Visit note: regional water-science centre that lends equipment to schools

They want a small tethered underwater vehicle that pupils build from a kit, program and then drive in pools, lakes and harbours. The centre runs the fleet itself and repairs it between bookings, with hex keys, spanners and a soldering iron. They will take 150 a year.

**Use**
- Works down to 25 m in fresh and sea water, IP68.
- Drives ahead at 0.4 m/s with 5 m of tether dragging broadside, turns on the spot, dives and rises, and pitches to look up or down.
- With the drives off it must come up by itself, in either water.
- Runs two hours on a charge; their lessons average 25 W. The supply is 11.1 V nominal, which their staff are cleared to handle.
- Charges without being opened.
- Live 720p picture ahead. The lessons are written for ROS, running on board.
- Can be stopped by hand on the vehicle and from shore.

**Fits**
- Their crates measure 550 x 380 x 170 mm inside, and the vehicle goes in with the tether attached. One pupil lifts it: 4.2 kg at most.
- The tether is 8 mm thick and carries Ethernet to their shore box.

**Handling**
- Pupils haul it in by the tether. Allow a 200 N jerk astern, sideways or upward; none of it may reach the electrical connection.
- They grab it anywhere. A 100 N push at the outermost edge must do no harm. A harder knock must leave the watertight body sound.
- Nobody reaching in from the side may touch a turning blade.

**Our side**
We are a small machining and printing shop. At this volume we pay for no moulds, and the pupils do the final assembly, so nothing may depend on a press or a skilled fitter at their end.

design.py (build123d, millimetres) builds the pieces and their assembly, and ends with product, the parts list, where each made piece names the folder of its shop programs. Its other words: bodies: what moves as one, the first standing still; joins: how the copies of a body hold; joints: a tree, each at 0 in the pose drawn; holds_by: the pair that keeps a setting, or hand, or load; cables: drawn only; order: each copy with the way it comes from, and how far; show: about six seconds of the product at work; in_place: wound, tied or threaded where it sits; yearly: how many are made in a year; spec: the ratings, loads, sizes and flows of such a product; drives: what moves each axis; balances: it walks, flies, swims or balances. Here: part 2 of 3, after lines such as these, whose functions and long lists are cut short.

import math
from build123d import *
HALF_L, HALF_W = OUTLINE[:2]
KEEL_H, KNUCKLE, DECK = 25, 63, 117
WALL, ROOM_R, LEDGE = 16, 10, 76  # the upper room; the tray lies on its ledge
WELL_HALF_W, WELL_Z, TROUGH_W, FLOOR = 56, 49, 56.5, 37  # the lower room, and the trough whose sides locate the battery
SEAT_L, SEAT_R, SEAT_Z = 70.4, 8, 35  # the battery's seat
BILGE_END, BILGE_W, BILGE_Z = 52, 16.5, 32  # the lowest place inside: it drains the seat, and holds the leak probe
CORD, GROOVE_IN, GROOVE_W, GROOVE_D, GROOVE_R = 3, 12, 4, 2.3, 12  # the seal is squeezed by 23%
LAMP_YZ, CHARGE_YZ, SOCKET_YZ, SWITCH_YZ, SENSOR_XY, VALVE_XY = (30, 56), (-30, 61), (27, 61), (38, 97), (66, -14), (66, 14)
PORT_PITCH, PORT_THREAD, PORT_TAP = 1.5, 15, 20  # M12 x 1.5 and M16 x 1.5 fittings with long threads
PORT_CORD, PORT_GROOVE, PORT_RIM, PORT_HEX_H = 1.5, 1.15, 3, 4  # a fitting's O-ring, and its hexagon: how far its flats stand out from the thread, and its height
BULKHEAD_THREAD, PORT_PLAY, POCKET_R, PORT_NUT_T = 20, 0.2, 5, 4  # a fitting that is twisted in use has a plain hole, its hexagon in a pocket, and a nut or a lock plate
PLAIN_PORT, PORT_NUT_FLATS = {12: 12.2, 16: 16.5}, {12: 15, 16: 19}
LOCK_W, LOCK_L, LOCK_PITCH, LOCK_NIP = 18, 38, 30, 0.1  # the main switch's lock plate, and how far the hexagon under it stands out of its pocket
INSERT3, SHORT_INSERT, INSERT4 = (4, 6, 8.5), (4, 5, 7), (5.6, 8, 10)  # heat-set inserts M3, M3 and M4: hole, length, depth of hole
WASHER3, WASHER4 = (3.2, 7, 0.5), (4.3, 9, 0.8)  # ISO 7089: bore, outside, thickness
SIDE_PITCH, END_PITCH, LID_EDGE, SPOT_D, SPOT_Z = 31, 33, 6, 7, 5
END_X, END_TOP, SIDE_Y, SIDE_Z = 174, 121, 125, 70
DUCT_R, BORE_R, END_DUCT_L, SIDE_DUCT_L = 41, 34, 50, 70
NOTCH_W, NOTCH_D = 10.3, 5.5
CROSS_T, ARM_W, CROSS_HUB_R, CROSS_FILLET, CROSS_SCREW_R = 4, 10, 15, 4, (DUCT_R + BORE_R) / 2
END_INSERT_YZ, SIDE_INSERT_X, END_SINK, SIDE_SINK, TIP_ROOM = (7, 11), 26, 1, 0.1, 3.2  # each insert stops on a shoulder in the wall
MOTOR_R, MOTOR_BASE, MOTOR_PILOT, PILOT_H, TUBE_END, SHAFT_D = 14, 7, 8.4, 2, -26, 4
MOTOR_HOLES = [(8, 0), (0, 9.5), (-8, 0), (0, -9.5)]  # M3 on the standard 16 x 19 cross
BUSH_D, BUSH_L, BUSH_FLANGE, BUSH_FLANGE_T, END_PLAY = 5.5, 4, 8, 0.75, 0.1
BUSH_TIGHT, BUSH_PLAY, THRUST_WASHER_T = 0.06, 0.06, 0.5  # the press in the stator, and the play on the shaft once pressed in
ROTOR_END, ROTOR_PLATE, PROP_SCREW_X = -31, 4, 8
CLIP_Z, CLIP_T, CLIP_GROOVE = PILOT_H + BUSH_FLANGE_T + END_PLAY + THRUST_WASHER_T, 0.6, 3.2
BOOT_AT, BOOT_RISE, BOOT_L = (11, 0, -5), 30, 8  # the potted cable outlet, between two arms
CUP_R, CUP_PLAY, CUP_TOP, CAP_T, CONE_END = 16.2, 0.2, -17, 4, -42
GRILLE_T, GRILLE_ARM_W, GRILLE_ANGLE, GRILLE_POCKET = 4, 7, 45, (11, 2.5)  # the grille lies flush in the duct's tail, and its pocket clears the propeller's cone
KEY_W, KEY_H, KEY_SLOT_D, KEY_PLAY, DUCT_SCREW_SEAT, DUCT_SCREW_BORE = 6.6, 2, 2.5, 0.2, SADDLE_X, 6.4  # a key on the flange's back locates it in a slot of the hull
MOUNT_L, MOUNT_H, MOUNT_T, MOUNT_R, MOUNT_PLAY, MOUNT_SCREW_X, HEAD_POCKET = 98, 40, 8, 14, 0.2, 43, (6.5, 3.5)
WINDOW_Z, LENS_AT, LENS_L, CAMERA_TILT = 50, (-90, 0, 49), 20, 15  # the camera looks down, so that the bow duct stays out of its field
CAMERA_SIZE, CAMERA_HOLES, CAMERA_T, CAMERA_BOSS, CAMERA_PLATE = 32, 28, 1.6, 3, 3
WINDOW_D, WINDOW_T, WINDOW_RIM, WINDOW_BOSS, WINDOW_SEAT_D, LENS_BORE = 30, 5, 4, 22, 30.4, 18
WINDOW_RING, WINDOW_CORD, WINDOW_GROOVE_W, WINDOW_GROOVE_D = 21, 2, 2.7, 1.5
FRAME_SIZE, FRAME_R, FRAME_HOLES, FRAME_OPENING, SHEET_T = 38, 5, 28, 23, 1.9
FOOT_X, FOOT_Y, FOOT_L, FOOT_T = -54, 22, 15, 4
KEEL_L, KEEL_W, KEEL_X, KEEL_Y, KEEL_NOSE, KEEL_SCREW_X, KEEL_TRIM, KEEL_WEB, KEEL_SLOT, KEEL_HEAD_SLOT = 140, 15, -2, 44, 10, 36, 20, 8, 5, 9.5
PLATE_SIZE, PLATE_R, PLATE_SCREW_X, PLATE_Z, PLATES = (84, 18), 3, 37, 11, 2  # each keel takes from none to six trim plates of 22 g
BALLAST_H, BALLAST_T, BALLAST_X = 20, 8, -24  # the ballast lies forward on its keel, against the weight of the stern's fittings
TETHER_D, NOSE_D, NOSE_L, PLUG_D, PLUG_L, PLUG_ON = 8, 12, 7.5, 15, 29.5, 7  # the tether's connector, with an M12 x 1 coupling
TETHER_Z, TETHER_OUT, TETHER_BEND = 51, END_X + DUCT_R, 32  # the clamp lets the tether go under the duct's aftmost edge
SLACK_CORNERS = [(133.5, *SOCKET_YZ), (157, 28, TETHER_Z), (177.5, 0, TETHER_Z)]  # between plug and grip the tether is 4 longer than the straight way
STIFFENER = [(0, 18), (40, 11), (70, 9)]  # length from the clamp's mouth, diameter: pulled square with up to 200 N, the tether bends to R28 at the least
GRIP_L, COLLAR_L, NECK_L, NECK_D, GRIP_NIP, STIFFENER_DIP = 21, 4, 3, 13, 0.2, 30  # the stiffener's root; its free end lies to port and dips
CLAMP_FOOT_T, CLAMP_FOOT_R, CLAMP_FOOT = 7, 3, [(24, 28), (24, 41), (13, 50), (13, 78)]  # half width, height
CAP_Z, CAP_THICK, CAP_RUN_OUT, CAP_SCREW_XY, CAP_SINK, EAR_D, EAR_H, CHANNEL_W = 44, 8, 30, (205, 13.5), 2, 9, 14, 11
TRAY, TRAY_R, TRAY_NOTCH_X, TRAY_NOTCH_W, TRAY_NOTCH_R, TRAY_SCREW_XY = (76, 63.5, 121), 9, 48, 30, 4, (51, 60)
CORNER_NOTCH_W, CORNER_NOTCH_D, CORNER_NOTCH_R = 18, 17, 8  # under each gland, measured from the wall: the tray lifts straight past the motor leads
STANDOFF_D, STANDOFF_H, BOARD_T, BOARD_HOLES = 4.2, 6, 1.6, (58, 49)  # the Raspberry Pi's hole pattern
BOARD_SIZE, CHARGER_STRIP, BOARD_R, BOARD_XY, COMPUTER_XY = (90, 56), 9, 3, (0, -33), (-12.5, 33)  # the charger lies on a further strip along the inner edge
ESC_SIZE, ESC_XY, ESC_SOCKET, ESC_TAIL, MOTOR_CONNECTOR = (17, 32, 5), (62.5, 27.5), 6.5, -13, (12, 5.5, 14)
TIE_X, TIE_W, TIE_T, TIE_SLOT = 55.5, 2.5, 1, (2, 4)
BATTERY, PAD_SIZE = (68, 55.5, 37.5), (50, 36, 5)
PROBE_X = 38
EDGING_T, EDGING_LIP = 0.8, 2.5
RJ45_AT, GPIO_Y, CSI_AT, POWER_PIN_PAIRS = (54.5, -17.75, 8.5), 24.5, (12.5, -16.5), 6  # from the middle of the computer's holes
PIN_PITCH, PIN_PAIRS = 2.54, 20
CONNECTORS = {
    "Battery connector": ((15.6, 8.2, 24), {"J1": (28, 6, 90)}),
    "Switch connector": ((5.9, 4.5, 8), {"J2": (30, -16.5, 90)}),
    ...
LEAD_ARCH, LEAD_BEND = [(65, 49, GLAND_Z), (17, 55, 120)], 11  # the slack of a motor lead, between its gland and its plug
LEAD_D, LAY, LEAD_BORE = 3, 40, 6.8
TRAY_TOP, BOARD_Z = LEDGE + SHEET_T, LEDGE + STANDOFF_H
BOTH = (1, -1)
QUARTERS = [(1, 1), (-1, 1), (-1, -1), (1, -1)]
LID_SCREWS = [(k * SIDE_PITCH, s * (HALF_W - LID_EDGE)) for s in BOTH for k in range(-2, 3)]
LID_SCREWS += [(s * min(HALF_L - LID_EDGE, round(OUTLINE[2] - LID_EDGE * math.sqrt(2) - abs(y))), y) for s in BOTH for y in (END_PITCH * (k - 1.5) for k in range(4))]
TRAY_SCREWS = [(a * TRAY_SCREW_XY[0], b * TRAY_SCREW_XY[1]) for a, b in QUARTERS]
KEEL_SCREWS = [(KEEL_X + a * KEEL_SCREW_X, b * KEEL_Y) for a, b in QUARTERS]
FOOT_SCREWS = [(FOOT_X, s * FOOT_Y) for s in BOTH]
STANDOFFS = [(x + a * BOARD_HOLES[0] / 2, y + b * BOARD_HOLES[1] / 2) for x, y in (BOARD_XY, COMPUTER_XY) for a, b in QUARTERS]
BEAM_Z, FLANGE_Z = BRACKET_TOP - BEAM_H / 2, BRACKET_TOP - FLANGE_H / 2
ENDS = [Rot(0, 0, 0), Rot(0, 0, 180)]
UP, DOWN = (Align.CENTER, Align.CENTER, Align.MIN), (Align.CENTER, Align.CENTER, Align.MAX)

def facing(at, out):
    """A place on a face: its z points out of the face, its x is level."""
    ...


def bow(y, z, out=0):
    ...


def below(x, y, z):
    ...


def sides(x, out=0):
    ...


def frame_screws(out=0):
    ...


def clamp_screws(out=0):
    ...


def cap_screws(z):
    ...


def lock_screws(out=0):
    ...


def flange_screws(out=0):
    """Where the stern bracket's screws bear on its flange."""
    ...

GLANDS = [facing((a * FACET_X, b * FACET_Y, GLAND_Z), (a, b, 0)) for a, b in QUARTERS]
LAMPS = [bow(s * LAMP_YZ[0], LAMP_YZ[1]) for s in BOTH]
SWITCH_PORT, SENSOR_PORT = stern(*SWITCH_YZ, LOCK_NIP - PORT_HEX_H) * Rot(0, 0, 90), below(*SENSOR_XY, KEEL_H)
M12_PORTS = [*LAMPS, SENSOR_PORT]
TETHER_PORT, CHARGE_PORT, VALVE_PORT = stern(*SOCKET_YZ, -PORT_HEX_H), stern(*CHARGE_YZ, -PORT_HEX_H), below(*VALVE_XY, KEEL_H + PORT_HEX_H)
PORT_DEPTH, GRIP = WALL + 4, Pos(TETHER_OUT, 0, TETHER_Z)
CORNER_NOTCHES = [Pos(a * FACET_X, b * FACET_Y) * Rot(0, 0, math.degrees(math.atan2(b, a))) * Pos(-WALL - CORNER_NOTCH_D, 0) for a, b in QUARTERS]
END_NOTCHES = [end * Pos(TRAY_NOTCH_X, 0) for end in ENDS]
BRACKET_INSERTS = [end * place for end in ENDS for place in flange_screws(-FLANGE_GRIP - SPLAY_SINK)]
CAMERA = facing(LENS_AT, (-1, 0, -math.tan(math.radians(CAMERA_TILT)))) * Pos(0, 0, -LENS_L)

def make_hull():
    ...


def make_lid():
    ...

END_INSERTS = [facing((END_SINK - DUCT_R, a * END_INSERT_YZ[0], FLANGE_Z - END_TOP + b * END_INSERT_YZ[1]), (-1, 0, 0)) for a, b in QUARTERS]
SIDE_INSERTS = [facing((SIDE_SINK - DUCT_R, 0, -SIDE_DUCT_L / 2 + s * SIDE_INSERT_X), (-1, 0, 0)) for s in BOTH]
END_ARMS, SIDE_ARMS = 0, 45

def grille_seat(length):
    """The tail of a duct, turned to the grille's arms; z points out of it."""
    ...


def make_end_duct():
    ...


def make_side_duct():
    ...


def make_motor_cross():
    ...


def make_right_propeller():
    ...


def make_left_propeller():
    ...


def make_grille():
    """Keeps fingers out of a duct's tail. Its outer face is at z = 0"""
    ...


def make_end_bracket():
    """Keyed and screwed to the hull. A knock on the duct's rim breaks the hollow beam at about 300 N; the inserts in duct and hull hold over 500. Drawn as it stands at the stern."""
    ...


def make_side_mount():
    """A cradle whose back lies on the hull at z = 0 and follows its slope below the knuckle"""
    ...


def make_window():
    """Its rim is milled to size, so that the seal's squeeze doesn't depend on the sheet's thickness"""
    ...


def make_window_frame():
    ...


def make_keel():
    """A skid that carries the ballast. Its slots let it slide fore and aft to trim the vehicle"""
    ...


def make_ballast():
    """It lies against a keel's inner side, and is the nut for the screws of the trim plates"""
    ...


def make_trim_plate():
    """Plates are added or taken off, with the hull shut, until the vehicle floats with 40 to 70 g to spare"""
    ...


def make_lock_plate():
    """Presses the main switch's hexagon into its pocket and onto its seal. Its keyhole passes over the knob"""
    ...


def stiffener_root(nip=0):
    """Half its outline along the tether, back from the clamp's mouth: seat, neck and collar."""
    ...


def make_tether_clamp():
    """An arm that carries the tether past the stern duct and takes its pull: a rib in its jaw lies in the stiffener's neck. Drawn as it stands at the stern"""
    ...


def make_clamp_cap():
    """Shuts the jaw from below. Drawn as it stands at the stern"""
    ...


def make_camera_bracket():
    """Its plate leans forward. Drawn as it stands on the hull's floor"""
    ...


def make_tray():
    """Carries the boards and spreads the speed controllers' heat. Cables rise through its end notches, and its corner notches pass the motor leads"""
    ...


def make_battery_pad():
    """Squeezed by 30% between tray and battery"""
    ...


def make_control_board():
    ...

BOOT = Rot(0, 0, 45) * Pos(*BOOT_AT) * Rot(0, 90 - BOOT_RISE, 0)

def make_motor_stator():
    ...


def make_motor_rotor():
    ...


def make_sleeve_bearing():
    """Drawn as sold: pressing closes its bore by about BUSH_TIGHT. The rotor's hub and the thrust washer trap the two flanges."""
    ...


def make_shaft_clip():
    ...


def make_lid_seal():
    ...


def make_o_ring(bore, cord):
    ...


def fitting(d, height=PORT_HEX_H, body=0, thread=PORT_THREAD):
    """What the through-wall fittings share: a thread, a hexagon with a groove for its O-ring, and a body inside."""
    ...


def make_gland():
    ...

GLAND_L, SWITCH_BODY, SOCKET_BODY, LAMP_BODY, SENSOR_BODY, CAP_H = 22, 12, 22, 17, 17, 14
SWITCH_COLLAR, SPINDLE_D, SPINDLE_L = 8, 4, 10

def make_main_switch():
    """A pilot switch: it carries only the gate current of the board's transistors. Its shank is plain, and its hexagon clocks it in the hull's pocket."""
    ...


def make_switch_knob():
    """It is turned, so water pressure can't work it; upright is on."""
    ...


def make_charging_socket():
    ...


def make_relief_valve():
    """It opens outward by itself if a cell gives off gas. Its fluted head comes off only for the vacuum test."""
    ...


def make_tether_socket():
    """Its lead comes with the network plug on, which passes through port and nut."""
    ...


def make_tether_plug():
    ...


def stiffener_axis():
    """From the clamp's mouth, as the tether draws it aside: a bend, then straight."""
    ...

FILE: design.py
def make_bend_stiffener():
    """Moulded onto the tether, so that its collar takes the pull without crushing the pairs, and the slack to the plug can't be lost."""
    with BuildPart() as boot:
        with BuildSketch():
            Polygon(*stiffener_root(), (-GRIP_L, TETHER_D / 2), (0, TETHER_D / 2), align=None)
        revolve(axis=Axis.X)
        for edge, (_, first), (_, last) in zip(stiffener_axis(), STIFFENER, STIFFENER[1:]):
            for ends, mode in (((first, last), Mode.ADD), ((TETHER_D, TETHER_D), Mode.SUBTRACT)):
                for t in (k / 6 for k in range(7)):
                    with BuildSketch(Plane(edge @ t, x_dir=(0, 0, 1), z_dir=edge % t)):
                        Circle((ends[0] + t * (ends[1] - ends[0])) / 2)
                loft(mode=mode)
    return boot.part


def make_port_nut(d):
    with BuildPart() as nut:
        with BuildSketch():
            RegularPolygon(PORT_NUT_FLATS[d] / 2, 6, major_radius=False)
            Circle(d / 2, mode=Mode.SUBTRACT)
        extrude(amount=PORT_NUT_T)
    return nut.part


def make_depth_sensor():
    with BuildPart() as sensor:
        add(fitting(12, 8, SENSOR_BODY))
        with Locations((0, 0, 8)):  # the gel-filled port
            Hole(1.75, 3)
    return sensor.part


def make_lamp():
    with BuildPart() as lamp:
        add(fitting(12, body=LAMP_BODY))
        with Locations((0, 0, 4)):
            Cylinder(8.5, 7, align=UP)
        chamfer(lamp.faces().sort_by(Axis.Z)[-1].edges(), 1)
        with Locations((0, 0, 11)):  # the lens lies back, shielded from the camera
            Cone(3, 7, 4, align=DOWN, mode=Mode.SUBTRACT)
    return lamp.part


def make_camera():
    """The front of its board is at z = 0."""
    with BuildPart() as camera:
        Box(CAMERA_SIZE, CAMERA_SIZE, CAMERA_T, align=DOWN)
        with GridLocations(CAMERA_HOLES, CAMERA_HOLES, 2, 2):
            Hole(1.2)
        Box(16, 16, 7, align=UP)
        Cylinder(6, LENS_L, align=UP)
        with Locations((0, 0, LENS_L)):
            Cylinder(7, 6, align=DOWN)
            Cone(2, 5, 1.5, align=DOWN, mode=Mode.SUBTRACT)
        with Locations((0, CAMERA_SIZE / 2 - 2.5, -CAMERA_T)):  # ribbon socket
            Box(20, 5, 2.4, align=DOWN)
    return camera.part


def header_pins(pairs):
    """Pin 1 is clipped off the computer's header, and its hole in the plug is blanked: that keys the plug."""
    return [((k - (pairs - 1) / 2) * PIN_PITCH, s * PIN_PITCH / 2) for k in range(pairs) for s in (-1, 1)][1:]


def make_computer():
    """Raspberry Pi 3 B+, about the middle of its four holes."""
    x, y, z = RJ45_AT
    with BuildPart() as computer:
        with BuildSketch():
            with Locations((10, 0)):
                RectangleRounded(85, 56, 3)
            with GridLocations(*BOARD_HOLES, 2, 2):
                Circle(1.35, mode=Mode.SUBTRACT)
        extrude(amount=BOARD_T)
        with Locations((0, 0, BOARD_T)):
            for at, size in [((x - 10.5, y), (21, 16, 13.5)), ((0, GPIO_Y), (50.8, 5, 2.5)), (CSI_AT, (3, 22, 5.5)), ((-28.5, 0), (3, 22, 5.5)),
                             ((-5, 3), (14, 14, 2)), ((-0.5, -23.5), (15, 11.5, 6.5)), ((-22, -26), (8, 5.5, 3)), ((21, -22), (7, 12, 6)), ((27, 5), (8, 8, 1)), ((-20, 13), (11, 13, 1.5))]:
                with Locations(at):
                    Box(*size, align=UP)
            with Locations((x - 8.5, 1), (x - 8.5, 19)):  # USB stacks
                Box(17, 14, 15.5, align=UP)
                with Locations((4, 0, 4), (4, 0, 12)):
                    Box(10, 12.4, 5, mode=Mode.SUBTRACT)
            with Locations((-5, 3, 2)), GridLocations(3.2, 0, 5, 1):  # heat sink
                Box(1.2, 14, 5, align=UP)
            with Locations((0, GPIO_Y, 2.5)), Locations(*header_pins(PIN_PAIRS)):
                Box(0.64, 0.64, 6, align=UP)
        with Locations((x - 7, y, z)):  # RJ45 jack, with the shoulder that the plug's latch catches
            Box(14, 11.9, 6.8, mode=Mode.SUBTRACT)
            with Locations((0, 0, 4.5)):
                Box(14, 4.2, 2.2, mode=Mode.SUBTRACT)
            with Locations((-1, 0, 5.85)):
                Box(8, 4.2, 0.5, mode=Mode.SUBTRACT)
    return computer.part


def make_network_plug():
    """RJ45; the jack's mouth is at x = 0."""
    with BuildPart() as plug:
        with Locations((-3, 0, 0)):
            Box(22, 11.7, 6.6)
        with BuildSketch(Plane.XZ):  # latch
            Polygon((-13, 3.3), (-11.5, 3.3), (-9, 4.7), (6, 4.7), (6, 5.5), (-4.1, 5.5), (-4.1, 6), (-6, 6), (-9.2, 5.4), align=None)
        extrude(amount=2, both=True)
    return plug.part


def make_header_plug():
    """On pins 1 to 12. Its lead crosses the serial pair: 5 V on 4 to J11.1, ground on 6 to J11.2, TXD on 8 to J11.4, RXD on 10 to J11.3, the drives' enable on 12 to J11.5."""
    with BuildPart() as plug:
        Box(POWER_PIN_PAIRS * PIN_PITCH, 2 * PIN_PITCH, 14, align=UP)
        with Locations(*header_pins(POWER_PIN_PAIRS)):
            Box(0.6, 0.6, 6.5, align=UP, mode=Mode.SUBTRACT)
    return plug.part


def make_connector(length, width, height):
    """A board socket with its keyed plug pushed home, as one piece"""
    with BuildPart() as pair:
        Box(length, width, 0.6 * height, align=UP)
        Box(length - 1.4, width - 1.4, height, align=UP)
        with Locations((0, width / 2 - 0.7, 0)):
            Box(length / 3, 1.4, 0.85 * height, align=UP)
    return pair.part


def make_speed_controller():
    with BuildPart() as esc:
        Box(*ESC_SIZE, align=UP)
        with Locations((0, ESC_TAIL, ESC_SIZE[2])):  # where its supply and signal lead is soldered
            Box(9, 4, 1.5, align=UP)
    return esc.part


def make_cable_tie():
    high = ESC_SIZE[2] + SHEET_T
    with BuildPart() as tie:
        with BuildSketch(Plane.XZ):
            with Locations((0, high / 2)):
                RectangleRounded(ESC_SIZE[0] + 2 * TIE_T, high + 2 * TIE_T, TIE_T)
                Rectangle(ESC_SIZE[0], high, mode=Mode.SUBTRACT)
        extrude(amount=TIE_W / 2, both=True)
        with Locations((0, 0, high)):
            Box(4.5, 4.5, 3.5, align=UP)
    return tie.part


def make_battery():
    """Six 18650 cells in a shrink sleeve."""
    length, width, height = BATTERY
    with BuildPart() as pack:
        with BuildSketch(Plane.YZ):
            with Locations((0, height / 2)):
                Rectangle(width - 18.6, height - 3)
                Rectangle(width - 3, height - 18.6)
                with GridLocations((width - 18.6) / 2 , height - 18.6, 3, 2):
                    Circle(9.3)
        extrude(amount=length / 2, both=True)
    return pack.part


def make_edging(width, radius, length):
    """Lines a notch of the tray, so that no lead chafes on it. The notch's end is at x = 0."""
    with BuildPart() as edging:
        for inside, mode in ((EDGING_T, Mode.ADD), (0, Mode.SUBTRACT)):
            with BuildSketch(Plane.XY.offset(-inside)), Locations((width, 0)):
                for by, part in ((EDGING_LIP, Mode.ADD), (-inside, Mode.SUBTRACT)):
                    RectangleRounded(2 * (width + by), width + 2 * by, radius + by, mode=part)
            extrude(amount=SHEET_T + 2 * inside, mode=mode)
        split(bisect_by=Plane.YZ.offset(length), keep=Keep.BOTTOM)
    return edging.part


def make_leak_probe():
    with BuildPart() as probe:
        Box(24, 9, 1.6, align=UP)
        with Locations((4, 0, 0)):
            Box(6, 5, 4, align=UP)
    return probe.part


def screw(d, length, head_d, head_h, key, domed=False):
    with BuildPart() as bolt:
        with BuildSketch(Plane.XZ):
            with BuildLine():
                Polyline((0, head_h), (0, -length), (0.38 * d, -length), (d / 2, 0.12 * d - length), (d / 2, 0), (head_d / 2, 0), (head_d / 2, (0.15 if domed else 0.9) * head_h))
                top = ((0.22 if domed else 0.45) * head_d, head_h)
                if domed:
                    RadiusArc((head_d / 2, 0.15 * head_h), top, -0.6 * head_d)
                else:
                    Line((head_d / 2, 0.9 * head_h), top)
                Line(top, (0, head_h))
            make_face()
        revolve(axis=Axis.Z)
        with BuildSketch(Plane.XY.offset(head_h)):
            RegularPolygon(key / 2, 6, major_radius=False)
        extrude(amount=-0.6 * head_h, mode=Mode.SUBTRACT)
    return bolt.part


def make_button_screw(d, length):
    return screw(d, length, *{2.5: (4.7, 1.3, 1.5), 3: (5.7, 1.65, 2), 4: (7.6, 2.2, 2.5)}[d], domed=True)


def make_cap_screw(d, length):
    return screw(d, length, *{2.5: (4.5, 2.5, 2), 3: (5.5, 3, 2.5), 4: (7, 4, 3)}[d])


def make_camera_screw():
    with BuildPart() as bolt:
        Cylinder(2.1, 1.8, align=UP)
        fillet(bolt.faces().sort_by(Axis.Z)[-1].edges(), 0.9)
        Cylinder(1.1, 4.7, align=DOWN)
        with Locations((0, 0, -4.7)):
            Cone(0.2, 1.1, 1.8, align=DOWN)
        with Locations((0, 0, 1.8)), PolarLocations(0, 2, 0, 180):
            Box(2.2, 0.5, 1, align=DOWN, mode=Mode.SUBTRACT)
    return bolt.part


def make_bush(bore, outside, length, align=DOWN):
    """A heat-set insert, a clinched standoff or a washer."""
    with BuildPart() as bush:
        Cylinder(outside / 2, length, align=align)
        Hole(bore / 2)
    return bush.part


# ---------------------------------------------------------------- places

THRUSTERS = ["stern", "bow", "starboard", "port"]
END_DUCTS = [end * Pos(END_X, 0, END_TOP) for end in ENDS]
SIDE_DUCTS = [Location(Plane((SIDE_DUCT_L / 2, s * SIDE_Y, SIDE_Z), x_dir=(0, s, 0), z_dir=(1, 0, 0))) for s in BOTH]
DUCTS = END_DUCTS + SIDE_DUCTS
MOTORS = [place * Pos(0, 0, -NOTCH_D) * Rot(0, 0, turn) for place, turn in zip(DUCTS, (END_ARMS + 90, END_ARMS + 90, SIDE_ARMS + 90, SIDE_ARMS + 180))]
ARMS = [motor * Rot(0, 0, 90 * k) * Pos(CROSS_SCREW_R, 0, 0) for motor in MOTORS for k in range(4)]
GRILLES = [place * grille_seat(length) for place, length in zip(DUCTS, [END_DUCT_L] * 2 + [SIDE_DUCT_L] * 2)]
GRILLE_SCREWS = [place * Pos(s * CROSS_SCREW_R, 0, 0) for place in GRILLES for s in BOTH]
ESCS = [Pos(a * ESC_XY[0], b * ESC_XY[1], TRAY_TOP) * Rot(0, 0, -90 * a) for a, b in QUARTERS]
MOTOR_SOCKETS = [place * Pos(0, ESC_SOCKET, ESC_SIZE[2]) * Rot(0, 0, 90) for place in ESCS]
BOARD, COMPUTER = Pos(*BOARD_XY, BOARD_Z), Pos(*COMPUTER_XY, BOARD_Z)
KEELS = [Pos(KEEL_X, s * KEEL_Y, 0) for s in BOTH]
KEEL_FACES = [facing((KEEL_X + BALLAST_X, s * (KEEL_Y + KEEL_W / 2), PLATE_Z), (0, s, 0)) for s in BOTH]
SOCKETS = {kind: [BOARD * Pos(x, y, BOARD_T) * Rot(0, 0, turn) for x, y, turn in places.values()] for kind, (_, places) in CONNECTORS.items()}
PLUG_TOPS = {ref: (BOARD * Pos(x, y, BOARD_T + size[2])).position for size, places in CONNECTORS.values() for ref, (x, y, _) in places.items()}
NETWORK_PLUG, HEADER_PLUG = COMPUTER * Pos(*RJ45_AT), COMPUTER * Pos((POWER_PIN_PAIRS - PIN_PAIRS) * PIN_PITCH / 2, GPIO_Y, BOARD_T + 2.5)
NUT_SEATS = [place * below(0, 0, PORT_HEX_H - wall) for place, wall in ((TETHER_PORT, WALL), (CHARGE_PORT, WALL), (VALVE_PORT, FLOOR - KEEL_H))]
TETHER_PLUG, STIFFENER_PLACE = TETHER_PORT * Pos(0, 0, PORT_HEX_H + NOSE_L - PLUG_ON), GRIP * Rot(STIFFENER_DIP, 0, 0)


def point(place, x=0, y=0, z=0):
    return (place * Pos(x, y, z)).position


def way(place, x=0, y=0, z=1):
    return point(place, x, y, z) - place.position


def cable(d, finish, edges, step):
    spots = [(e, k / n) for e in edges for n in [max(round(e.length / step), 1)] for k in range(n)] + [(edges[-1], 1)]
    return {"d": d, "finish": finish, "through": [["hull", [round(v, 2) for v in e @ t], [round(v, 3) for v in e % t]] for e, t in spots]}


def bent(corners, radius):
    """Straight runs between corners, joined by bends."""
    corners, edges = [Vector(c) for c in corners], []
    here = corners[0]
    for a, b, c in zip(corners, corners[1:], corners[2:]):
        into, out = (b - a).normalized(), (c - b).normalized()
        back = radius * math.tan(math.radians(into.get_angle(out)) / 2)
        if (b - into * back - here).dot(into) > 0.5:
            edges.append(Edge.make_line(here, here := b - into * back))
        edges.append(Edge.make_tangent_arc(here, into, here := b + out * back))
    return edges + ([Edge.make_line(here, corners[-1])] if (corners[-1] - here).length > 0.5 else [])


def lead(d, colours, *corners):
    """A lead inside the hull: its cores, twisted together."""
    return twisted(d, colours, bent(corners, 5.5 * d), 18 * d)


def plugged(ref, over):
    """The last two corners of a lead that comes down into a socket from the height given."""
    top = PLUG_TOPS[ref]
    return (top.X, top.Y, over), top


def slack(corners):
    """A free loop that sweeps past its corners."""
    corners = [Vector(c) for c in corners]
    ends = [corners[0], *[(a + b) / 2 for a, b in zip(corners[1:-2], corners[2:-1])], corners[-1]]
    return [Edge.make_bezier(a, b, c) for a, b, c in zip(ends, corners[1:-1], ends[1:])]


def twisted(d, colours, edges, lay, loose=()):
    """Cores of one size, laid up round a path; along its loose end they lie side by side."""
    spots = [(e @ (k / n), e % (k / n), turns) for run, turns in ((edges, 1 / lay), (loose, 0)) for e in run for n in [math.ceil(e.length / (2.2 * d))] for k in range(n)]
    last = [*edges, *loose][-1]
    spots.append((last @ 1, last % 1, spots[-1][2]))
    cores, across, twist, radius = [[] for _ in colours], Vector(0.3, 0.4, 1), 0, d / 2 / math.sin(math.pi / len(colours))
    for (at, along, turns), (before, _, turned) in zip(spots, spots[:1] + spots):
        across, twist = (across - along * across.dot(along)).normalized(), twist + (at - before).length * (turned + turns) / 2
        for k, through in enumerate(cores):
            out = across.rotate(Axis((0, 0, 0), along), 360 * (twist + k / len(cores))) * radius
            heading = (along + along.cross(out) * (2 * math.pi * turns)).normalized()
            through.append(["hull", [round(v, 2) for v in at + out], [round(v, 3) for v in heading]])
    return [{"d": d, "finish": f"{colour} rubber", "through": through} for colour, through in zip(colours, cores)]


def motor_leads(motor, gland, loop):
    """From the motor's outlet in a free loop to a gland, through the wall, and in an arch to its plug on the nearest speed controller, the only one that it reaches."""
    start, mouth, plug, (a, b) = MOTORS[motor] * BOOT, GLANDS[gland], point(MOTOR_SOCKETS[gland], z=MOTOR_CONNECTOR[2]), QUARTERS[gland]
    outside = slack([point(start, z=BOOT_L), point(start, z=BOOT_L + 9), *loop, point(mouth, z=GLAND_L + 11), point(mouth, z=GLAND_L)])
    inside = bent([point(mouth, z=GLAND_L), *[(a * x, b * y, z) for x, y, z in LEAD_ARCH], (plug.X, plug.Y, LEAD_ARCH[-1][2]), plug], LEAD_BEND)
    return twisted(LEAD_D, ["black"] * 3, outside, LAY, inside)


def tether(loop):
    """From its plug in a slack bight to the grip, through the stiffener, and away."""
    held = [STIFFENER_PLACE * edge for edge in stiffener_axis()]
    tip, heading = held[-1] @ 1, held[-1] % 1
    return cable(TETHER_D, "#e3b50f rubber", bent([point(TETHER_PLUG, z=PLUG_L), *SLACK_CORNERS, GRIP.position], TETHER_BEND) + held + slack([tip, tip + heading * 20, *loop]), 12)


if __name__ == "__main__":
    cross, stator, rotor, bearing, clip = make_motor_cross(), make_motor_stator(), make_motor_rotor(), make_sleeve_bearing(), make_shaft_clip()
    end_duct, side_duct, bracket, mount, keel = make_end_duct(), make_side_duct(), make_end_bracket(), make_side_mount(), make_keel()
    right_propeller, left_propeller, grille = make_right_propeller(), make_left_propeller(), make_grille()
    button_3x8, button_3x10, button_3x12, button_4x16 = *[make_button_screw(3, length) for length in (8, 10, 12)], make_button_screw(4, 16)
    cap_2x6, cap_3x8, cap_3x10, cap_3x12 = make_cap_screw(2.5, 6), make_cap_screw(3, 8), make_cap_screw(3, 10), make_cap_screw(3, 12)
    cap_4x16, button_4x30, camera_screw = make_cap_screw(4, 16), make_button_screw(4, 30), make_camera_screw()
    washer_3, washer_4, thrust_washer = make_bush(*WASHER3, UP), make_bush(*WASHER4, UP), make_bush(SHAFT_D + 0.1, BUSH_FLANGE, THRUST_WASHER_T)
    insert_3, short_insert, insert_4 = make_bush(3, *INSERT3[:2]), make_bush(3, *SHORT_INSERT[:2]), make_bush(4, *INSERT4[:2])
    standoff, small_nut, ballast, trim_plate = make_bush(2.5, STANDOFF_D, STANDOFF_H, UP), make_port_nut(12), make_ballast(), make_trim_plate()
    ring_12, ring_16, gland, lamp = make_o_ring(12, PORT_CORD), make_o_ring(16, PORT_CORD), make_gland(), make_lamp()
    esc, tie, motor_connector = make_speed_controller(), make_cable_tie(), make_connector(*MOTOR_CONNECTOR)
    edging, corner_edging = make_edging(TRAY_NOTCH_W, TRAY_NOTCH_R, TRAY[0] - TRAY_NOTCH_X - 4), make_edging(CORNER_NOTCH_W, CORNER_NOTCH_R, CORNER_NOTCH_D - 5)
    pairs = {kind: make_connector(*size) for kind, (size, _) in CONNECTORS.items()}
    sockets = {kind: [place * pairs[kind] for place in places] for kind, places in SOCKETS.items()}
    assembly = Compound(children=[
        Pos(0, 0, 0) * make_hull(),  # Hull-1
        Pos(0, 0, DECK) * make_lid(),  # Lid-1
        Pos(0, 0, DECK - GROOVE_D / 2) * make_lid_seal(),  # Lid seal-1
        *[Pos(x, y, DECK) * insert_3 for x, y in LID_SCREWS],  # Lid insert
        *[Pos(x, y, DECK + SPOT_Z) * button_3x12 for x, y in LID_SCREWS],  # Lid screw
        *[place * end_duct for place in END_DUCTS],  # End duct
        *[place * side_duct for place in SIDE_DUCTS],  # Side duct
        *[place * seat * short_insert for place, seats in zip(DUCTS, [END_INSERTS] * 2 + [SIDE_INSERTS] * 2) for seat in seats],  # Duct insert
        *[place * cross for place in MOTORS],  # Motor cross
        *[arm * short_insert for arm in ARMS],  # Cross insert
        *[arm * Pos(0, 0, CROSS_T) * washer_3 for arm in ARMS],  # Cross washer
        *[arm * Pos(0, 0, CROSS_T + WASHER3[2]) * button_3x10 for arm in ARMS],  # Cross screw
        *[place * stator for place in MOTORS],  # Motor stator
        *[place * rotor for place in MOTORS],  # Motor rotor
        *[place * seat * bearing for place in MOTORS for seat in (Pos(0, 0, PILOT_H), below(0, 0, TUBE_END))],  # Sleeve bearing
        *[place * Pos(0, 0, CLIP_Z) * thrust_washer for place in MOTORS],  # Thrust washer
        *[place * Pos(0, 0, CLIP_Z) * clip for place in MOTORS],  # Shaft clip
        *[place * Pos(x, y, CROSS_T) * washer_3 for place in MOTORS for x, y in MOTOR_HOLES],  # Motor washer
        *[place * Pos(x, y, CROSS_T + WASHER3[2]) * button_3x10 for place in MOTORS for x, y in MOTOR_HOLES],  # Motor screw
        *[place * right_propeller for place in MOTORS[0::2]],  # Right propeller
        *[place * left_propeller for place in MOTORS[1::2]],  # Left propeller
        *[place * below(s * PROP_SCREW_X, 0, ROTOR_END - CAP_T) * cap_3x8 for place in MOTORS for s in BOTH],  # Propeller screw
        *[place * grille for place in GRILLES],  # Grille
        *[place * Pos(0, 0, -GRILLE_T) * short_insert for place in GRILLE_SCREWS],  # Grille insert
        *[place * button_3x10 for place in GRILLE_SCREWS],  # Grille screw
        *[end * bracket for end in ENDS],  # End bracket
        *[end * facing((DUCT_SCREW_SEAT, a * END_INSERT_YZ[0], FLANGE_Z + b * END_INSERT_YZ[1]), (-1, 0, 0)) * cap_3x12 for end in ENDS for a, b in QUARTERS],  # End duct screw
        *[place * insert_4 for place in BRACKET_INSERTS],  # Bracket insert
        *[end * place * washer_4 for end in ENDS for place in flange_screws()],  # Bracket washer
        *[end * place * button_4x16 for end in ENDS for place in flange_screws(WASHER4[2])],  # Bracket screw
        *[facing((0, s * HALF_W, SIDE_Z), (0, s, 0)) * mount for s in BOTH],  # Side mount
        *[place * Rot(180, 0, 0) * cap_3x8 for place in sides(SIDE_INSERT_X)],  # Side duct screw
        *[place * insert_4 for place in sides(MOUNT_SCREW_X)],  # Mount insert
        *[place * button_4x16 for place in sides(MOUNT_SCREW_X, MOUNT_T)],  # Mount screw
        *[place * keel for place in KEELS],  # Keel
        *[below(x, y, KEEL_H) * insert_4 for x, y in KEEL_SCREWS],  # Keel insert
        *[below(x, y, KEEL_H - KEEL_WEB) * washer_4 for x, y in KEEL_SCREWS],  # Keel washer
        *[below(x, y, KEEL_H - KEEL_WEB - WASHER4[2]) * cap_4x16 for x, y in KEEL_SCREWS],  # Keel screw
        *[face * Pos(0, 0, -KEEL_W) * ballast for face in KEEL_FACES],  # Ballast
        *[face * Pos(0, 0, k * SHEET_T) * trim_plate for k in range(PLATES) for face in KEEL_FACES],  # Trim plate
        *[face * Pos(s * PLATE_SCREW_X, 0, PLATES * SHEET_T) * button_4x30 for face in KEEL_FACES for s in BOTH],  # Trim screw
        *[place * gland for place in GLANDS],  # Motor gland
        *[place * lamp for place in LAMPS],  # Lamp
        CHARGE_PORT * make_charging_socket(),  # Charging socket-1
        VALVE_PORT * make_relief_valve(),  # Relief valve-1
        SENSOR_PORT * make_depth_sensor(),  # Depth sensor-1
        TETHER_PORT * make_tether_socket(),  # Tether socket-1
        TETHER_PLUG * make_tether_plug(),  # Tether plug-1
        STIFFENER_PLACE * make_bend_stiffener(),  # Bend stiffener-1
        NUT_SEATS[0] * make_port_nut(16),  # Large port nut-1
        *[place * small_nut for place in NUT_SEATS[1:]],  # Small port nut
        SWITCH_PORT * make_main_switch(),  # Main switch-1
        SWITCH_PORT * make_switch_knob(),  # Switch knob-1
        SWITCH_PORT * Pos(0, 0, PORT_HEX_H) * make_lock_plate(),  # Lock plate-1
        *[place * button_3x8 for place in lock_screws(LOCK_NIP + SHEET_T)],  # Lock screw
        *[place * Pos(0, 0, PORT_GROOVE / 2) * ring_12 for place in [*M12_PORTS, SWITCH_PORT, CHARGE_PORT, VALVE_PORT]],  # Small port seal
        *[place * Pos(0, 0, PORT_GROOVE / 2) * ring_16 for place in [*GLANDS, TETHER_PORT]],  # Large port seal
        bow(0, WINDOW_Z, -WINDOW_RIM - WINDOW_GROOVE_D / 2) * make_o_ring(WINDOW_RING, WINDOW_CORD),  # Window seal-1
        bow(0, WINDOW_Z, -WINDOW_RIM) * make_window(),  # Window-1
        bow(0, WINDOW_Z) * make_window_frame(),  # Window frame-1
        *[place * button_3x8 for place in frame_screws(SHEET_T)],  # Frame screw
        Pos(0, 0, 0) * make_tether_clamp(),  # Tether clamp-1
        *[place * insert_4 for place in clamp_screws()],  # Clamp insert
        *[place * washer_4 for place in clamp_screws(CLAMP_FOOT_T)],  # Clamp washer
        *[place * button_4x16 for place in clamp_screws(CLAMP_FOOT_T + WASHER4[2])],  # Clamp screw
        Pos(0, 0, 0) * make_clamp_cap(),  # Clamp cap-1
        *[place * insert_3 for place in cap_screws(CAP_Z)],  # Cap insert
        *[place * button_3x12 for place in cap_screws(CAP_Z - CAP_THICK + CAP_SINK)],  # Cap screw
        Pos(0, 0, 0) * make_camera_bracket(),  # Camera bracket-1
        CAMERA * make_camera(),  # Camera-1
        *[CAMERA * Pos(a * CAMERA_HOLES / 2, b * CAMERA_HOLES / 2, 0) * camera_screw for a, b in QUARTERS],  # Camera screw
        *[Pos(x, y, FLOOR + FOOT_T) * cap_3x10 for x, y in FOOT_SCREWS],  # Foot screw
        Pos(PROBE_X, 0, BILGE_Z) * make_leak_probe(),  # Leak probe-1

        Pos(0, 0, SEAT_Z) * make_battery(),  # Battery-1
        Pos(0, 0, LEDGE - PAD_SIZE[2]) * make_battery_pad(),  # Battery pad-1
        Pos(0, 0, LEDGE) * make_tray(),  # Tray-1
        *[place * Pos(0, 0, LEDGE) * edging for place in END_NOTCHES],  # Edging
        *[place * Pos(0, 0, LEDGE) * corner_edging for place in CORNER_NOTCHES],  # Corner edging
        *[Pos(x, y, TRAY_TOP) * button_3x8 for x, y in TRAY_SCREWS],  # Tray screw
        *[Pos(x, y, LEDGE) * standoff for x, y in STANDOFFS],  # Standoff
        BOARD * make_control_board(),  # Control board-1
        COMPUTER * make_computer(),  # Computer-1
        *[Pos(x, y, BOARD_Z + BOARD_T) * cap_2x6 for x, y in STANDOFFS],  # Board screw
        *sockets["Battery connector"],  # Battery connector
        *sockets["Switch connector"],  # Switch connector
        *sockets["Charge connector"],  # Charge connector
        *sockets["Probe connector"],  # Probe connector
        *sockets["Lamp connector"],  # Lamp connector
        *sockets["Computer connector"],  # Computer connector
        *sockets["Sensor connector"],  # Sensor connector
        *sockets["Thermistor connector"],  # Thermistor connector
        *sockets["Controller connector"],  # Controller connector
        NETWORK_PLUG * make_network_plug(),  # Network plug-1
        HEADER_PLUG * make_header_plug(),  # Header plug-1
        *[place * esc for place in ESCS],  # Speed controller
        *[place * motor_connector for place in MOTOR_SOCKETS],  # Motor connector
        *[Pos(a * TIE_X, b * ESC_XY[1], LEDGE) * Rot(0, 0, 90) * tie for a, b in QUARTERS],  # Cable tie
    ])


# ---------------------------------------------------------------- product


def names(piece, *numbers):
    return [f"{piece}-{n}" for n in numbers]


def each(piece, count, k=0):
    """The k-th set of so many copies."""
    return names(piece, *range(k * count + 1, (k + 1) * count + 1))


def put(copies, side, travel=30):
    return {"put": [copies] if isinstance(copies, str) else copies, "from": [round(v, 4) for v in side], "travel": travel}


def pairwise_put(piece, places, k=0):
    """The k-th set of four copies, of which each two go in the same way."""
    return [put(each(piece, 2, pair), way(places[2 * pair]), 20) for pair in (2 * k, 2 * k + 1)]


def propeller_of(k):
    return f"{('Right', 'Left')[k % 2]} propeller-{k // 2 + 1}"


def duct_of(k):
    return f"{('End', 'Side')[k // 2]} duct-{k % 2 + 1}"


def thruster_steps(k):
    """One motor on its cross, then the whole thruster on its bracket or mount."""
    name, n, out, inward = THRUSTERS[k], k + 1, way(MOTORS[k]), way(DUCTS[k], -1, 0, 0)
    # The motor comes assembled; its first six steps are its supplier's
    motor = [{"put": [f"Motor stator-{n}"]}, put(f"Sleeve bearing-{2 * n - 1}", out), put(f"Sleeve bearing-{2 * n}", -out), put(f"Motor rotor-{n}", -out, 50), put(f"Thrust washer-{n}", out),
             put(f"Shaft clip-{n}", way(MOTORS[k], -1, 0, 0), 10), put(f"Motor cross-{n}", out), put(each("Motor washer", 4, k), out), put(each("Motor screw", 4, k), out)]
    steps = [{"put": [duct_of(k)]}, put(DUCT_INSERTS[k], inward, 15), put(each("Cross insert", 4, k), out), put(each("Grille insert", 2, k), -out), put(f"@{name} motor", out, 50),
             put(each("Cross washer", 4, k), out), put(each("Cross screw", 4, k), out), put(propeller_of(k), -out, 60), put(each("Propeller screw", 2, k), -out, 50),
             put(f"Grille-{n}", -out), put(each("Grille screw", 2, k), -out)]
    if k < 2:
        steps += [put(f"End bracket-{n}", inward), put(each("End duct screw", 4, k), inward, 50)]
        fixing = [step for piece in ("Bracket washer", "Bracket screw") for step in pairwise_put(piece, BRACKET_INSERTS, k)]
    else:
        steps += [put(f"Side mount-{k - 1}", inward), put(each("Side duct screw", 2, k - 2), inward)]
        fixing = [put(each("Mount screw", 2, k - 2), -inward)]
    return [{"group": f"{name} motor", "steps": motor}, {"group": f"{name} thruster", "steps": steps}, put(f"@{name} thruster", -inward, 50), *fixing]


def made(folder, material, finish):
    return {"folder": folder, "material": material, "finish": finish}


def stainless(standard, **more):
    return {"bought": standard, "material": "stainless steel 316", "finish": "stainless steel", **more}


def seal(standard):
    return {"bought": standard, "material": "rubber NBR", "finish": "black rubber"}


def unit(name, finish, grams, **more):
    return {"bought": name, "finish": finish, "grams": grams, **more}


def thread(d, pitch, z0, z1, male=True):
    return {"male": male, "d": d, "pitch": pitch, "from": [0, 0, z0], "to": [0, 0, z1]}


def port(name, finish, grams, material, d=12, length=PORT_THREAD, more=()):
    return unit(name, finish, grams, material=material, threads=[thread(d, PORT_PITCH, 0, -length), *more])


def port_nut(d):
    return {"bought": f"gland lock nut M{d}x1.5, {PORT_NUT_FLATS[d]} across flats, {PORT_NUT_T} thick", "material": "brass C360", "finish": "nickel", "threads": [thread(d, PORT_PITCH, 0, PORT_NUT_T, False)]}


def tapped(x, y, z0, z1):
    return {"male": False, "d": 3, "pitch": 0.5, "from": [x, y, z0], "to": [x, y, z1]}


MOTOR = "flooded brushless outrunner motor 2216, 400 KV, 11.1 V 3 A, with potted, water-blocked leads"
DEEP = "IP68 to 50 m (5 bar)"  # every fitting in the hull is bought for twice the working depth or more
SWITCH = f"rotary pilot switch with detents, hexagon flange, plain 12 mm shank and O-ring on the spindle, {DEEP}, 24 V 1 A"
X, Y, Z = Vector(1, 0, 0), Vector(0, 1, 0), Vector(0, 0, 1)
FITTINGS = [*each("Motor gland", 4), "Tether socket-1", *each("Lamp", 2), "Depth sensor-1", ["Main switch-1", "Switch knob-1"], "Charging socket-1", "Relief valve-1"]
PORT_SEALS, PORTS = each("Large port seal", 5) + each("Small port seal", 6), [*GLANDS, TETHER_PORT, *M12_PORTS, SWITCH_PORT, CHARGE_PORT, VALVE_PORT]
PORT_STEPS = [[put(ring, way(place)), put(part, way(place), 50)] for ring, part, place in zip(PORT_SEALS, FITTINGS, PORTS)]  # the four motor glands come first
BOARD_SOCKETS = [copy for kind, places in SOCKETS.items() for copy in each(kind, len(places))]
DUCT_INSERTS = [each("Duct insert", 4, k) for k in (0, 1)] + [each("Duct insert", 2, k) for k in (4, 5)]
ESC_TAILS = [point(place, y=ESC_TAIL, z=ESC_SIZE[2] + 1.5) for place in ESCS]
TETHER_IN, PROBE_TOP = point(TETHER_PORT, z=-BULKHEAD_THREAD), (PROBE_X + 4, 0, BILGE_Z + 4)
TETHER_LOOP = [(280, -105, 22), (318, -184, 47), (376, -218, 58), (456, -140, 60), (515, 0, 62), (462, 110, 64), (372, 22, 66), (320, -68, 66), (265, -84, 66), (180, -112, 66), (110, -140, 66), (48, -190, 66), (34, -265, 66), (70, -365, 66)]
RIBBON_START, RIBBON_END = point(CAMERA, y=CAMERA_SIZE / 2, z=-CAMERA_T - 1.2), point(COMPUTER, *CSI_AT, BOARD_T + 5.5)
HEADER_TOP, PAIR = point(HEADER_PLUG, z=14), ["red", "black"]

product = {
    "name": "Educational tethered underwater ROV",
    "yearly": 150,
    "pieces": {
        "Hull": made("hull", "ABS", "#d3d7e0 plastic"),
        "Lid": made("lid", "ABS", "#1b1a1e plastic"),
        "End duct": made("end_duct", "ABS", "#e6e3ec plastic"),
        "Side duct": made("side_duct", "ABS", "#e6e3ec plastic"),
        "Motor cross": made("motor_cross", "PET", "clear"),
        "Right propeller": made("right_propeller", "PA12", "black plastic"),
        "Left propeller": made("left_propeller", "PA12", "black plastic"),
        "Grille": made("grille", "PA12", "black plastic"),
        "End bracket": made("end_bracket", "PETG", "#f26a24 plastic"),
        "Side mount": made("side_mount", "PA12", "#d3d7e0 plastic"),
        "Window": made("window", "acrylic", "clear"),
        "Window frame": made("window_frame", "stainless steel 316", "stainless steel"),
        "Keel": made("keel", "acetal (POM)", "white plastic"),
        "Ballast": made("ballast", "stainless steel 316", "stainless steel"),
        "Trim plate": made("trim_plate", "stainless steel 316", "stainless steel"),
        "Lock plate": made("lock_plate", "stainless steel 316", "stainless steel"),
        "Tether clamp": made("tether_clamp", "PA12", "black plastic"),
        "Clamp cap": made("clamp_cap", "PA12", "black plastic"),
        "Camera bracket": made("camera_bracket", "PA12", "black plastic"),
        "Tray": made("tray", "aluminium 5052-H32", "aluminium"),
        "Battery pad": made("battery_pad", "foam", "dark grey foam"),
        "Control board": made("control_board", "FR4", "green"),
        "Motor stator": unit(MOTOR, "#26262b paint", 38, material="aluminium 6061-T6", threads=[tapped(x, y, 0, 1 - MOTOR_BASE) for x, y in MOTOR_HOLES]),
        "Motor rotor": unit(MOTOR, "#26262b paint", 30, material="stainless steel 420", threads=[tapped(s * PROP_SCREW_X, 0, ROTOR_END, ROTOR_END + ROTOR_PLATE) for s in BOTH]),
        "Sleeve bearing": unit("flanged plastic sleeve bearing 4 x 5.5 x 4, water-lubricated", "#d9cf9a plastic", 0.1, material="acetal (POM)"),
        "Thrust washer": stainless("shim washer DIN 988 4x8x0.5"),
        "Shaft clip": stainless("DIN6799 3.2"),
        "Lid seal": seal("O-ring 172 x 3, NBR 70"),
        "Window seal": seal("ORING 21x2"),
        "Small port seal": seal("ORING 12x1.5"),
        "Large port seal": seal("ORING 16x1.5"),
        "Motor gland": port(f"cable gland M16x1.5, long thread, {DEEP} with its three-hole insert for 3 mm leads", "black plastic", 10, "PA6", 16),
        "Tether socket": port("keyed four-pole underwater Ethernet bulkhead socket M16x1.5 with lead, IP68 to 100 m", "black paint", 16, "aluminium 6061-T6", 16, BULKHEAD_THREAD,
                              [thread(NOSE_D, 1, PORT_HEX_H + NOSE_L, PORT_HEX_H)]),
        "Tether plug": unit("polyurethane tether with moulded, keyed four-pole underwater plug M12x1, IP68 to 100 m", "black rubber", 12, material="TPU", threads=[thread(NOSE_D, 1, 0, PLUG_ON, False)]),
        "Bend stiffener": unit("polyurethane bend stiffener, 95 Shore A, with anchor collar, moulded onto the 8 mm tether by its supplier", "#e3b50f rubber", 11, material="TPU"),
        "Large port nut": port_nut(16),
        "Small port nut": port_nut(12),
        "Main switch": unit(SWITCH, "#1c2c5a paint", 10, material="aluminium 6061-T6"),
        "Switch knob": unit(SWITCH, "#1c2c5a paint", 4, material="aluminium 6061-T6"),
        "Charging socket": port(f"two-pole charging socket M12x1.5 with potted contacts and cap, {DEEP}, 24 V 3 A", "black plastic", 8, "PA6", length=BULKHEAD_THREAD),
        "Relief valve": port(f"self-acting pressure relief valve M12x1.5, opens outward at 0.3 bar, {DEEP}", "black paint", 13, "aluminium 6061-T6", length=BULKHEAD_THREAD),
        "Depth sensor": port("pressure sensor MS5837-30BA in a potted M12x1.5 body, 3.3 V I2C", "black paint", 9, "aluminium 6061-T6"),
        "Lamp": port(f"potted LED lamp M12x1.5, {DEEP}, 12 V 1 W", "aluminium", 10, "aluminium 6061-T6"),
        "Camera": unit("720p camera module 32 x 32 with M12 lens of 80 x 50 degrees, CSI, 3.3 V 0.7 W", "black plastic", 12),
        "Computer": unit("Raspberry Pi 3 B+ single-board computer, 5 V 3 W", "#1f7a3d plastic", 48),
        "Speed controller": unit("reversible sensorless brushless speed controller, 7 to 17 V 20 A, with stall cut-off and its current limit set to 4 A", "#2b5fb0 plastic", 12),
        "Battery": unit("lithium-ion battery pack 3S2P 18650, 11.1 V 6 Ah 30 A, with protection board, balancer and a lead from its 10k thermistor", "#2f7fd0 plastic", 300),
        "Leak probe": unit("self-adhesive leak sensor probe", "#c9a23a plastic", 1),
        **{piece: unit(f"self-adhesive grommet edging for 2 mm sheet, {length} long", "black plastic", grams, material="PA6", flexible=True)
           for piece, length, grams in (("Edging", 75, 1), ("Corner edging", 35, 0.4))},
        "Motor connector": unit("MR30 keyed 3-pole connector pair, 15 A", "yellow plastic", 2),
        "Battery connector": unit("XT60 connector pair, 30 A", "yellow plastic", 7),
        "Controller connector": unit("JST VH 3-pole connector pair, 10 A", "white plastic", 2),
        "Switch connector": unit("JST PH 2-pole connector pair, 2 A", "white plastic", 0.3),
        "Charge connector": unit("Micro-Fit 3.0 2-pole connector pair, 5 A", "black plastic", 1),
        "Probe connector": unit("JST ZH 2-pole connector pair, 1 A", "white plastic", 0.2),
        "Lamp connector": unit("JST XH 2-pole connector pair, 3 A", "white plastic", 0.5),
        "Computer connector": unit("JST XH 5-pole connector pair, 3 A", "white plastic", 1),
        "Sensor connector": unit("JST GH 4-pole connector pair, 1 A", "white plastic", 0.3),
        "Thermistor connector": unit("JST SH 2-pole connector pair, 1 A", "white plastic", 0.1),
        "Network plug": unit("RJ45 plug", "light grey plastic", 2, material="PC"),
        "Header plug": unit("2 x 6 crimp plug with keying pin, pitch 2.54", "black plastic", 1),
        "Cable tie": unit("cable tie 2.5 x 100", "black plastic", 0.3, material="PA6", flexible=True),
        "Standoff": {"bought": "STANDOFF M2.5x6"},
        **{piece: {"bought": "INSERT M3x6"} for piece in ("Lid insert", "Cap insert")},
        **{piece: {"bought": "INSERT M3x5"} for piece in ("Duct insert", "Cross insert", "Grille insert")},
        **{piece: {"bought": "knurled heat-set insert M4 x 8 for a 5.6 hole", "material": "brass C360", "finish": "brass", "threads": [thread(4, 0.7, 0, -INSERT4[1], False)]}
           for piece in ("Mount insert", "Keel insert", "Bracket insert", "Clamp insert")},
        # Propeller, motor, cross and duct screws are tightened to 0.25 N m, which puts 14 MPa under a washer, with a low-strength thread locker that is safe on plastics.
        # The washers come captive on their screws, and are listed apart
        **{piece: stainless("ISO7089 M3") for piece in ("Cross washer", "Motor washer")},
        **{piece: stainless("ISO7089 M4") for piece in ("Bracket washer", "Clamp washer", "Keel washer")},
        **{piece: stainless("ISO7380 M3x8") for piece in ("Frame screw", "Tray screw", "Lock screw")},
        **{piece: stainless("ISO7380 M3x10") for piece in ("Cross screw", "Motor screw", "Grille screw")},
        **{piece: stainless("ISO4762 M3x8") for piece in ("Propeller screw", "Side duct screw")},
        **{piece: stainless("ISO7380 M4x16") for piece in ("Mount screw", "Bracket screw", "Clamp screw")},
        **{piece: stainless("ISO7380 M3x12") for piece in ("Lid screw", "Cap screw")},
        "End duct screw": stainless("ISO4762 M3x12"),
        "Foot screw": stainless("ISO4762 M3x10"),
        "Board screw": stainless("ISO4762 M2.5x6"),
        "Trim screw": stainless("ISO7380 M4x30"),
        "Keel screw": stainless("ISO4762 M4x16"),
        "Camera screw": stainless("TAPPING 2.2x6.5"),
    },
    "bodies": {"hull": ["Hull-1"], "knob": ["Switch knob-1"],
               **{f"{name} rotor": [f"Motor rotor-{k + 1}", f"Thrust washer-{k + 1}", f"Shaft clip-{k + 1}", propeller_of(k), *each("Propeller screw", 2, k)] for k, name in enumerate(THRUSTERS)}},
    "joins": [
        *[[insert, "Hull-1", "press"] for insert in each("Lid insert", 18) + each("Mount insert", 4) + each("Keel insert", 4) + each("Bracket insert", 8) + each("Clamp insert", 4)],
        *[[insert, duct_of(k), "press"] for k in range(4) for insert in DUCT_INSERTS[k] + each("Cross insert", 4, k) + each("Grille insert", 2, k)],
        *[[insert, "Tether clamp-1", "press"] for insert in each("Cap insert", 2)],
        *[[bearing, f"Motor stator-{k + 1}", "press"] for k in range(4) for bearing in each("Sleeve bearing", 2, k)],
        *[[f"Shaft clip-{n}", f"Motor rotor-{n}", "snap"] for n in range(1, 5)],
        *[[standoff, "Tray-1", "press"] for standoff in each("Standoff", 8)],
        *[[connector, "Control board-1", "solder"] for connector in BOARD_SOCKETS],
        *[[f"Motor connector-{n}", f"Speed controller-{n}", "solder"] for n in range(1, 5)],
        *[[f"Cable tie-{n}", held, "tie"] for n in range(1, 5) for held in (f"Speed controller-{n}", "Tray-1")],
        ["Network plug-1", "Computer-1", "snap"], ["Header plug-1", "Computer-1", "press"],
        *[[stuck, "Tray-1", "glue"] for stuck in ["Battery pad-1", *each("Edging", 2), *each("Corner edging", 4)]],
        ["Leak probe-1", "Hull-1", "glue"],
    ],
    "joints": [*[{"name": f"{name} thruster", "type": "hinge", "on": "hull", "moves": f"{name} rotor", "at": point(place, z=TUBE_END / 2), "axis": way(place)} for name, place in zip(THRUSTERS, MOTORS)],
               {"name": "main switch", "type": "hinge", "on": "hull", "moves": "knob", "at": point(SWITCH_PORT, z=SWITCH_COLLAR / 2), "axis": X, "range": [0, 90], "holds_by": ["Main switch-1", "Switch knob-1"]}],
    # Direct drive at 0.024 N m per ampere: 3 A rated, 4 A peak; 3300 rpm under load gives about 9 N of thrust, of which the guards take some 3 N. The motors run flooded, and the water cools them.
    "drives": [{"joint": f"{name} thruster", "by": [f"Motor stator-{k + 1}", f"Motor rotor-{k + 1}"], "rated": 0.07, "peak": 0.095, "speed": 19800} for k, name in enumerate(THRUSTERS)],
    # With its wiring it weighs 3.74 kg and displaces 3.79 litres: in fresh water it rises by itself, with about 45 g to spare.
    # Taking off its four trim plates gives 80 g more; eight further ones take 155 g, and sea water needs 95.
    # Its centre of buoyancy lies 9 mm above its centre of gravity, which rights it with up to 0.33 N m.
    # In a turn on the spot the side propellers' torques add; held to a third of full thrust, they heel it by 8 degrees.
    "balances": True,
    # Rails
    #   11.1 V, 18 A peak: battery - J1 (XT60, 30 A) - fuse F1 20 A.
    #   Drives, 11.1 V, 16 A peak: F1 - transistor Q2, with a soft start - bus - fuses F5 to F8, 5 A each - J3 to J6.
    #   Logic, 11.1 V, 1.8 A: F1 - fuse F4 3 A - transistor Q3. It stays up when a drive's fuse blows or the drives are cut.
    #   5 V, 3 A: converter U1 on the logic rail - J11 - computer, which feeds the camera through its ribbon.
    #   3.3 V, 0.1 A: regulator U2 - microcontroller U3, inertial sensor U4, depth sensor.
    #   Charging, 2 A: any 19 to 24 V 2 A mains adapter (on shore, left out) - socket - J7 - diode D2 - charger U5 - resettable fuse F2 3 A - battery.
    #   U5 charges at 2 A to 12.6 V, in about 3.5 h, stops at 0.2 A, and waits while the pack's thermistor (J13) is outside 0 to 45 C. The diode leaves the socket dead, and blocks a reversed adapter.
    #   C22 damps the adapter's lead, so that it may be plugged in live.
    # Stops
    #   The main switch on J2 is the stop button: it opens the gates of Q2 and Q3, and so cuts all drives.
    #   Q2 also needs the computer's enable line (J11, Q4), so the drives can be cut from shore whatever U3 does.
    # Drives and sensors
    #   Stern, starboard, bow and port motors: speed controllers 1 to 4 on J3 to J6 (bus, ground, pulse; 3 x 0.75 mm2), then a keyed plug (MR30) and 3 x 0.75 mm2 through a gland.
    #   The shop solders the plug on once the leads are through the gland, and seals each joint in adhesive-lined sleeving. Plug, then gland, go into the hull after the thruster is on.
    #   The controllers hold each motor to 4 A. They sense back-EMF, and the water brakes the propellers: there are no encoders or brakes.
    #   Depth sensor: I2C on J12. Leak probe: J8. Lamps: J9 and J10, fused by F3 0.5 A, switched by Q1. Battery voltage: a divider on U3.
    #   About 5 W of heat passes through tray and hull into the water; the air inside runs some 15 K warmer.
    #   U3 needs firmware, not given here, that holds the motors still until armed from shore, limits turning to a third of full thrust, and stops them 1 s after the link is lost, on a leak, and under 9.6 V.
    "cables": [
        *motor_leads(0, 0, [(146, 26, 114), (139, 44, 110), (156, 54, 103), (180, 54, 110), (174, 54, 134), (148, 56, 135), (128, 70, 122), (120, 88, 107)]),
        *motor_leads(1, 2, [(-147, -25, 114), (-141, -42, 111), (-155, -66, 106), (-148, -88, 100), (-122, -96, 98)]),
        *motor_leads(2, 1, [(54, 101, 72), (55, 96, 96), (30, 94, 112), (-5, 92, 127), (-48, 93, 143), (-76, 101, 124), (-96, 106, 106)]),
        *motor_leads(3, 3, [(53, -123, 96), (76, -118, 80), (106, -116, 80)]),
        tether(TETHER_LOOP),
        cable(4, "#e3b50f rubber", bent([TETHER_IN, (63, *SOCKET_YZ), (58, 7, 60), (67, 0, 79), point(NETWORK_PLUG, x=16), point(NETWORK_PLUG, x=8)], 12.6), 6),
        *[core for tail, ref in zip(ESC_TAILS, ("J3", "J4", "J5", "J6")) for core in lead(1.8, [*PAIR, "white"], tail, (tail.X, tail.Y, 114), *plugged(ref, 114))],
        *twisted(2.8, PAIR, bent([(BATTERY[0] / 2, -6, 56), (55, -6, 56), (55, -6, 121), *plugged("J1", 121)], 13), 50),
        *lead(1.2, ["black"] * 2, point(SWITCH_PORT, z=-SWITCH_BODY), (58, *SWITCH_YZ), (58, 18, 101), (73, 8, 101), (73, -18, 101), (57, -18, 103), (57, -36, 103), (35, -36, 104), *plugged("J2", 104)),
        *lead(1.4, PAIR, point(CHARGE_PORT, z=-SOCKET_BODY), (62, *CHARGE_YZ), (63, -11, CHARGE_YZ[1]), (63, -11, 109), *plugged("J7", 109)),
        *lead(1, [*PAIR, "green", "white"], point(SENSOR_PORT, z=-SENSOR_BODY), (*SENSOR_XY, 48), (69, -6, 66), (66, -1, 104), (30, -1, 104), *plugged("J12", 104)),
        *lead(1, ["white", "black"], PROBE_TOP, (PROBE_X + 4, 0, 42), (55, -20, 50), (56, -20, 66), (73, -10, 66), (73, -10, 96), (58, -19, 96), (56, -38, 96), (47, -52, 96), *plugged("J8", 96)),
        *lead(1, ["white"] * 2, (BATTERY[0] / 2, 1, 62), (52, 1, 62), (52, 1, 97), *plugged("J13", 97)),
        *[core for place, s, ref in zip(LAMPS, BOTH, ("J10", "J9"))
          for core in lead(1.2, PAIR, point(place, z=-LAMP_BODY), (-54, s * LAMP_YZ[0], LAMP_YZ[1]), (-54, s * 9, LAMP_YZ[1]), (-54, s * 9, 104), *plugged(ref, 104))],
        *lead(1.4, [*PAIR, "green", "white", "yellow"], HEADER_TOP, (HEADER_TOP.X, HEADER_TOP.Y, 112), *plugged("J11", 112)),
        cable(0.5, "white plastic", bent([RIBBON_START, point(CAMERA, y=CAMERA_SIZE / 2 + 5, z=-CAMERA_T - 1.2), (RIBBON_START.X, 0, 107), (RIBBON_END.X, RIBBON_END.Y, 107), RIBBON_END], 10), 8),
    ],
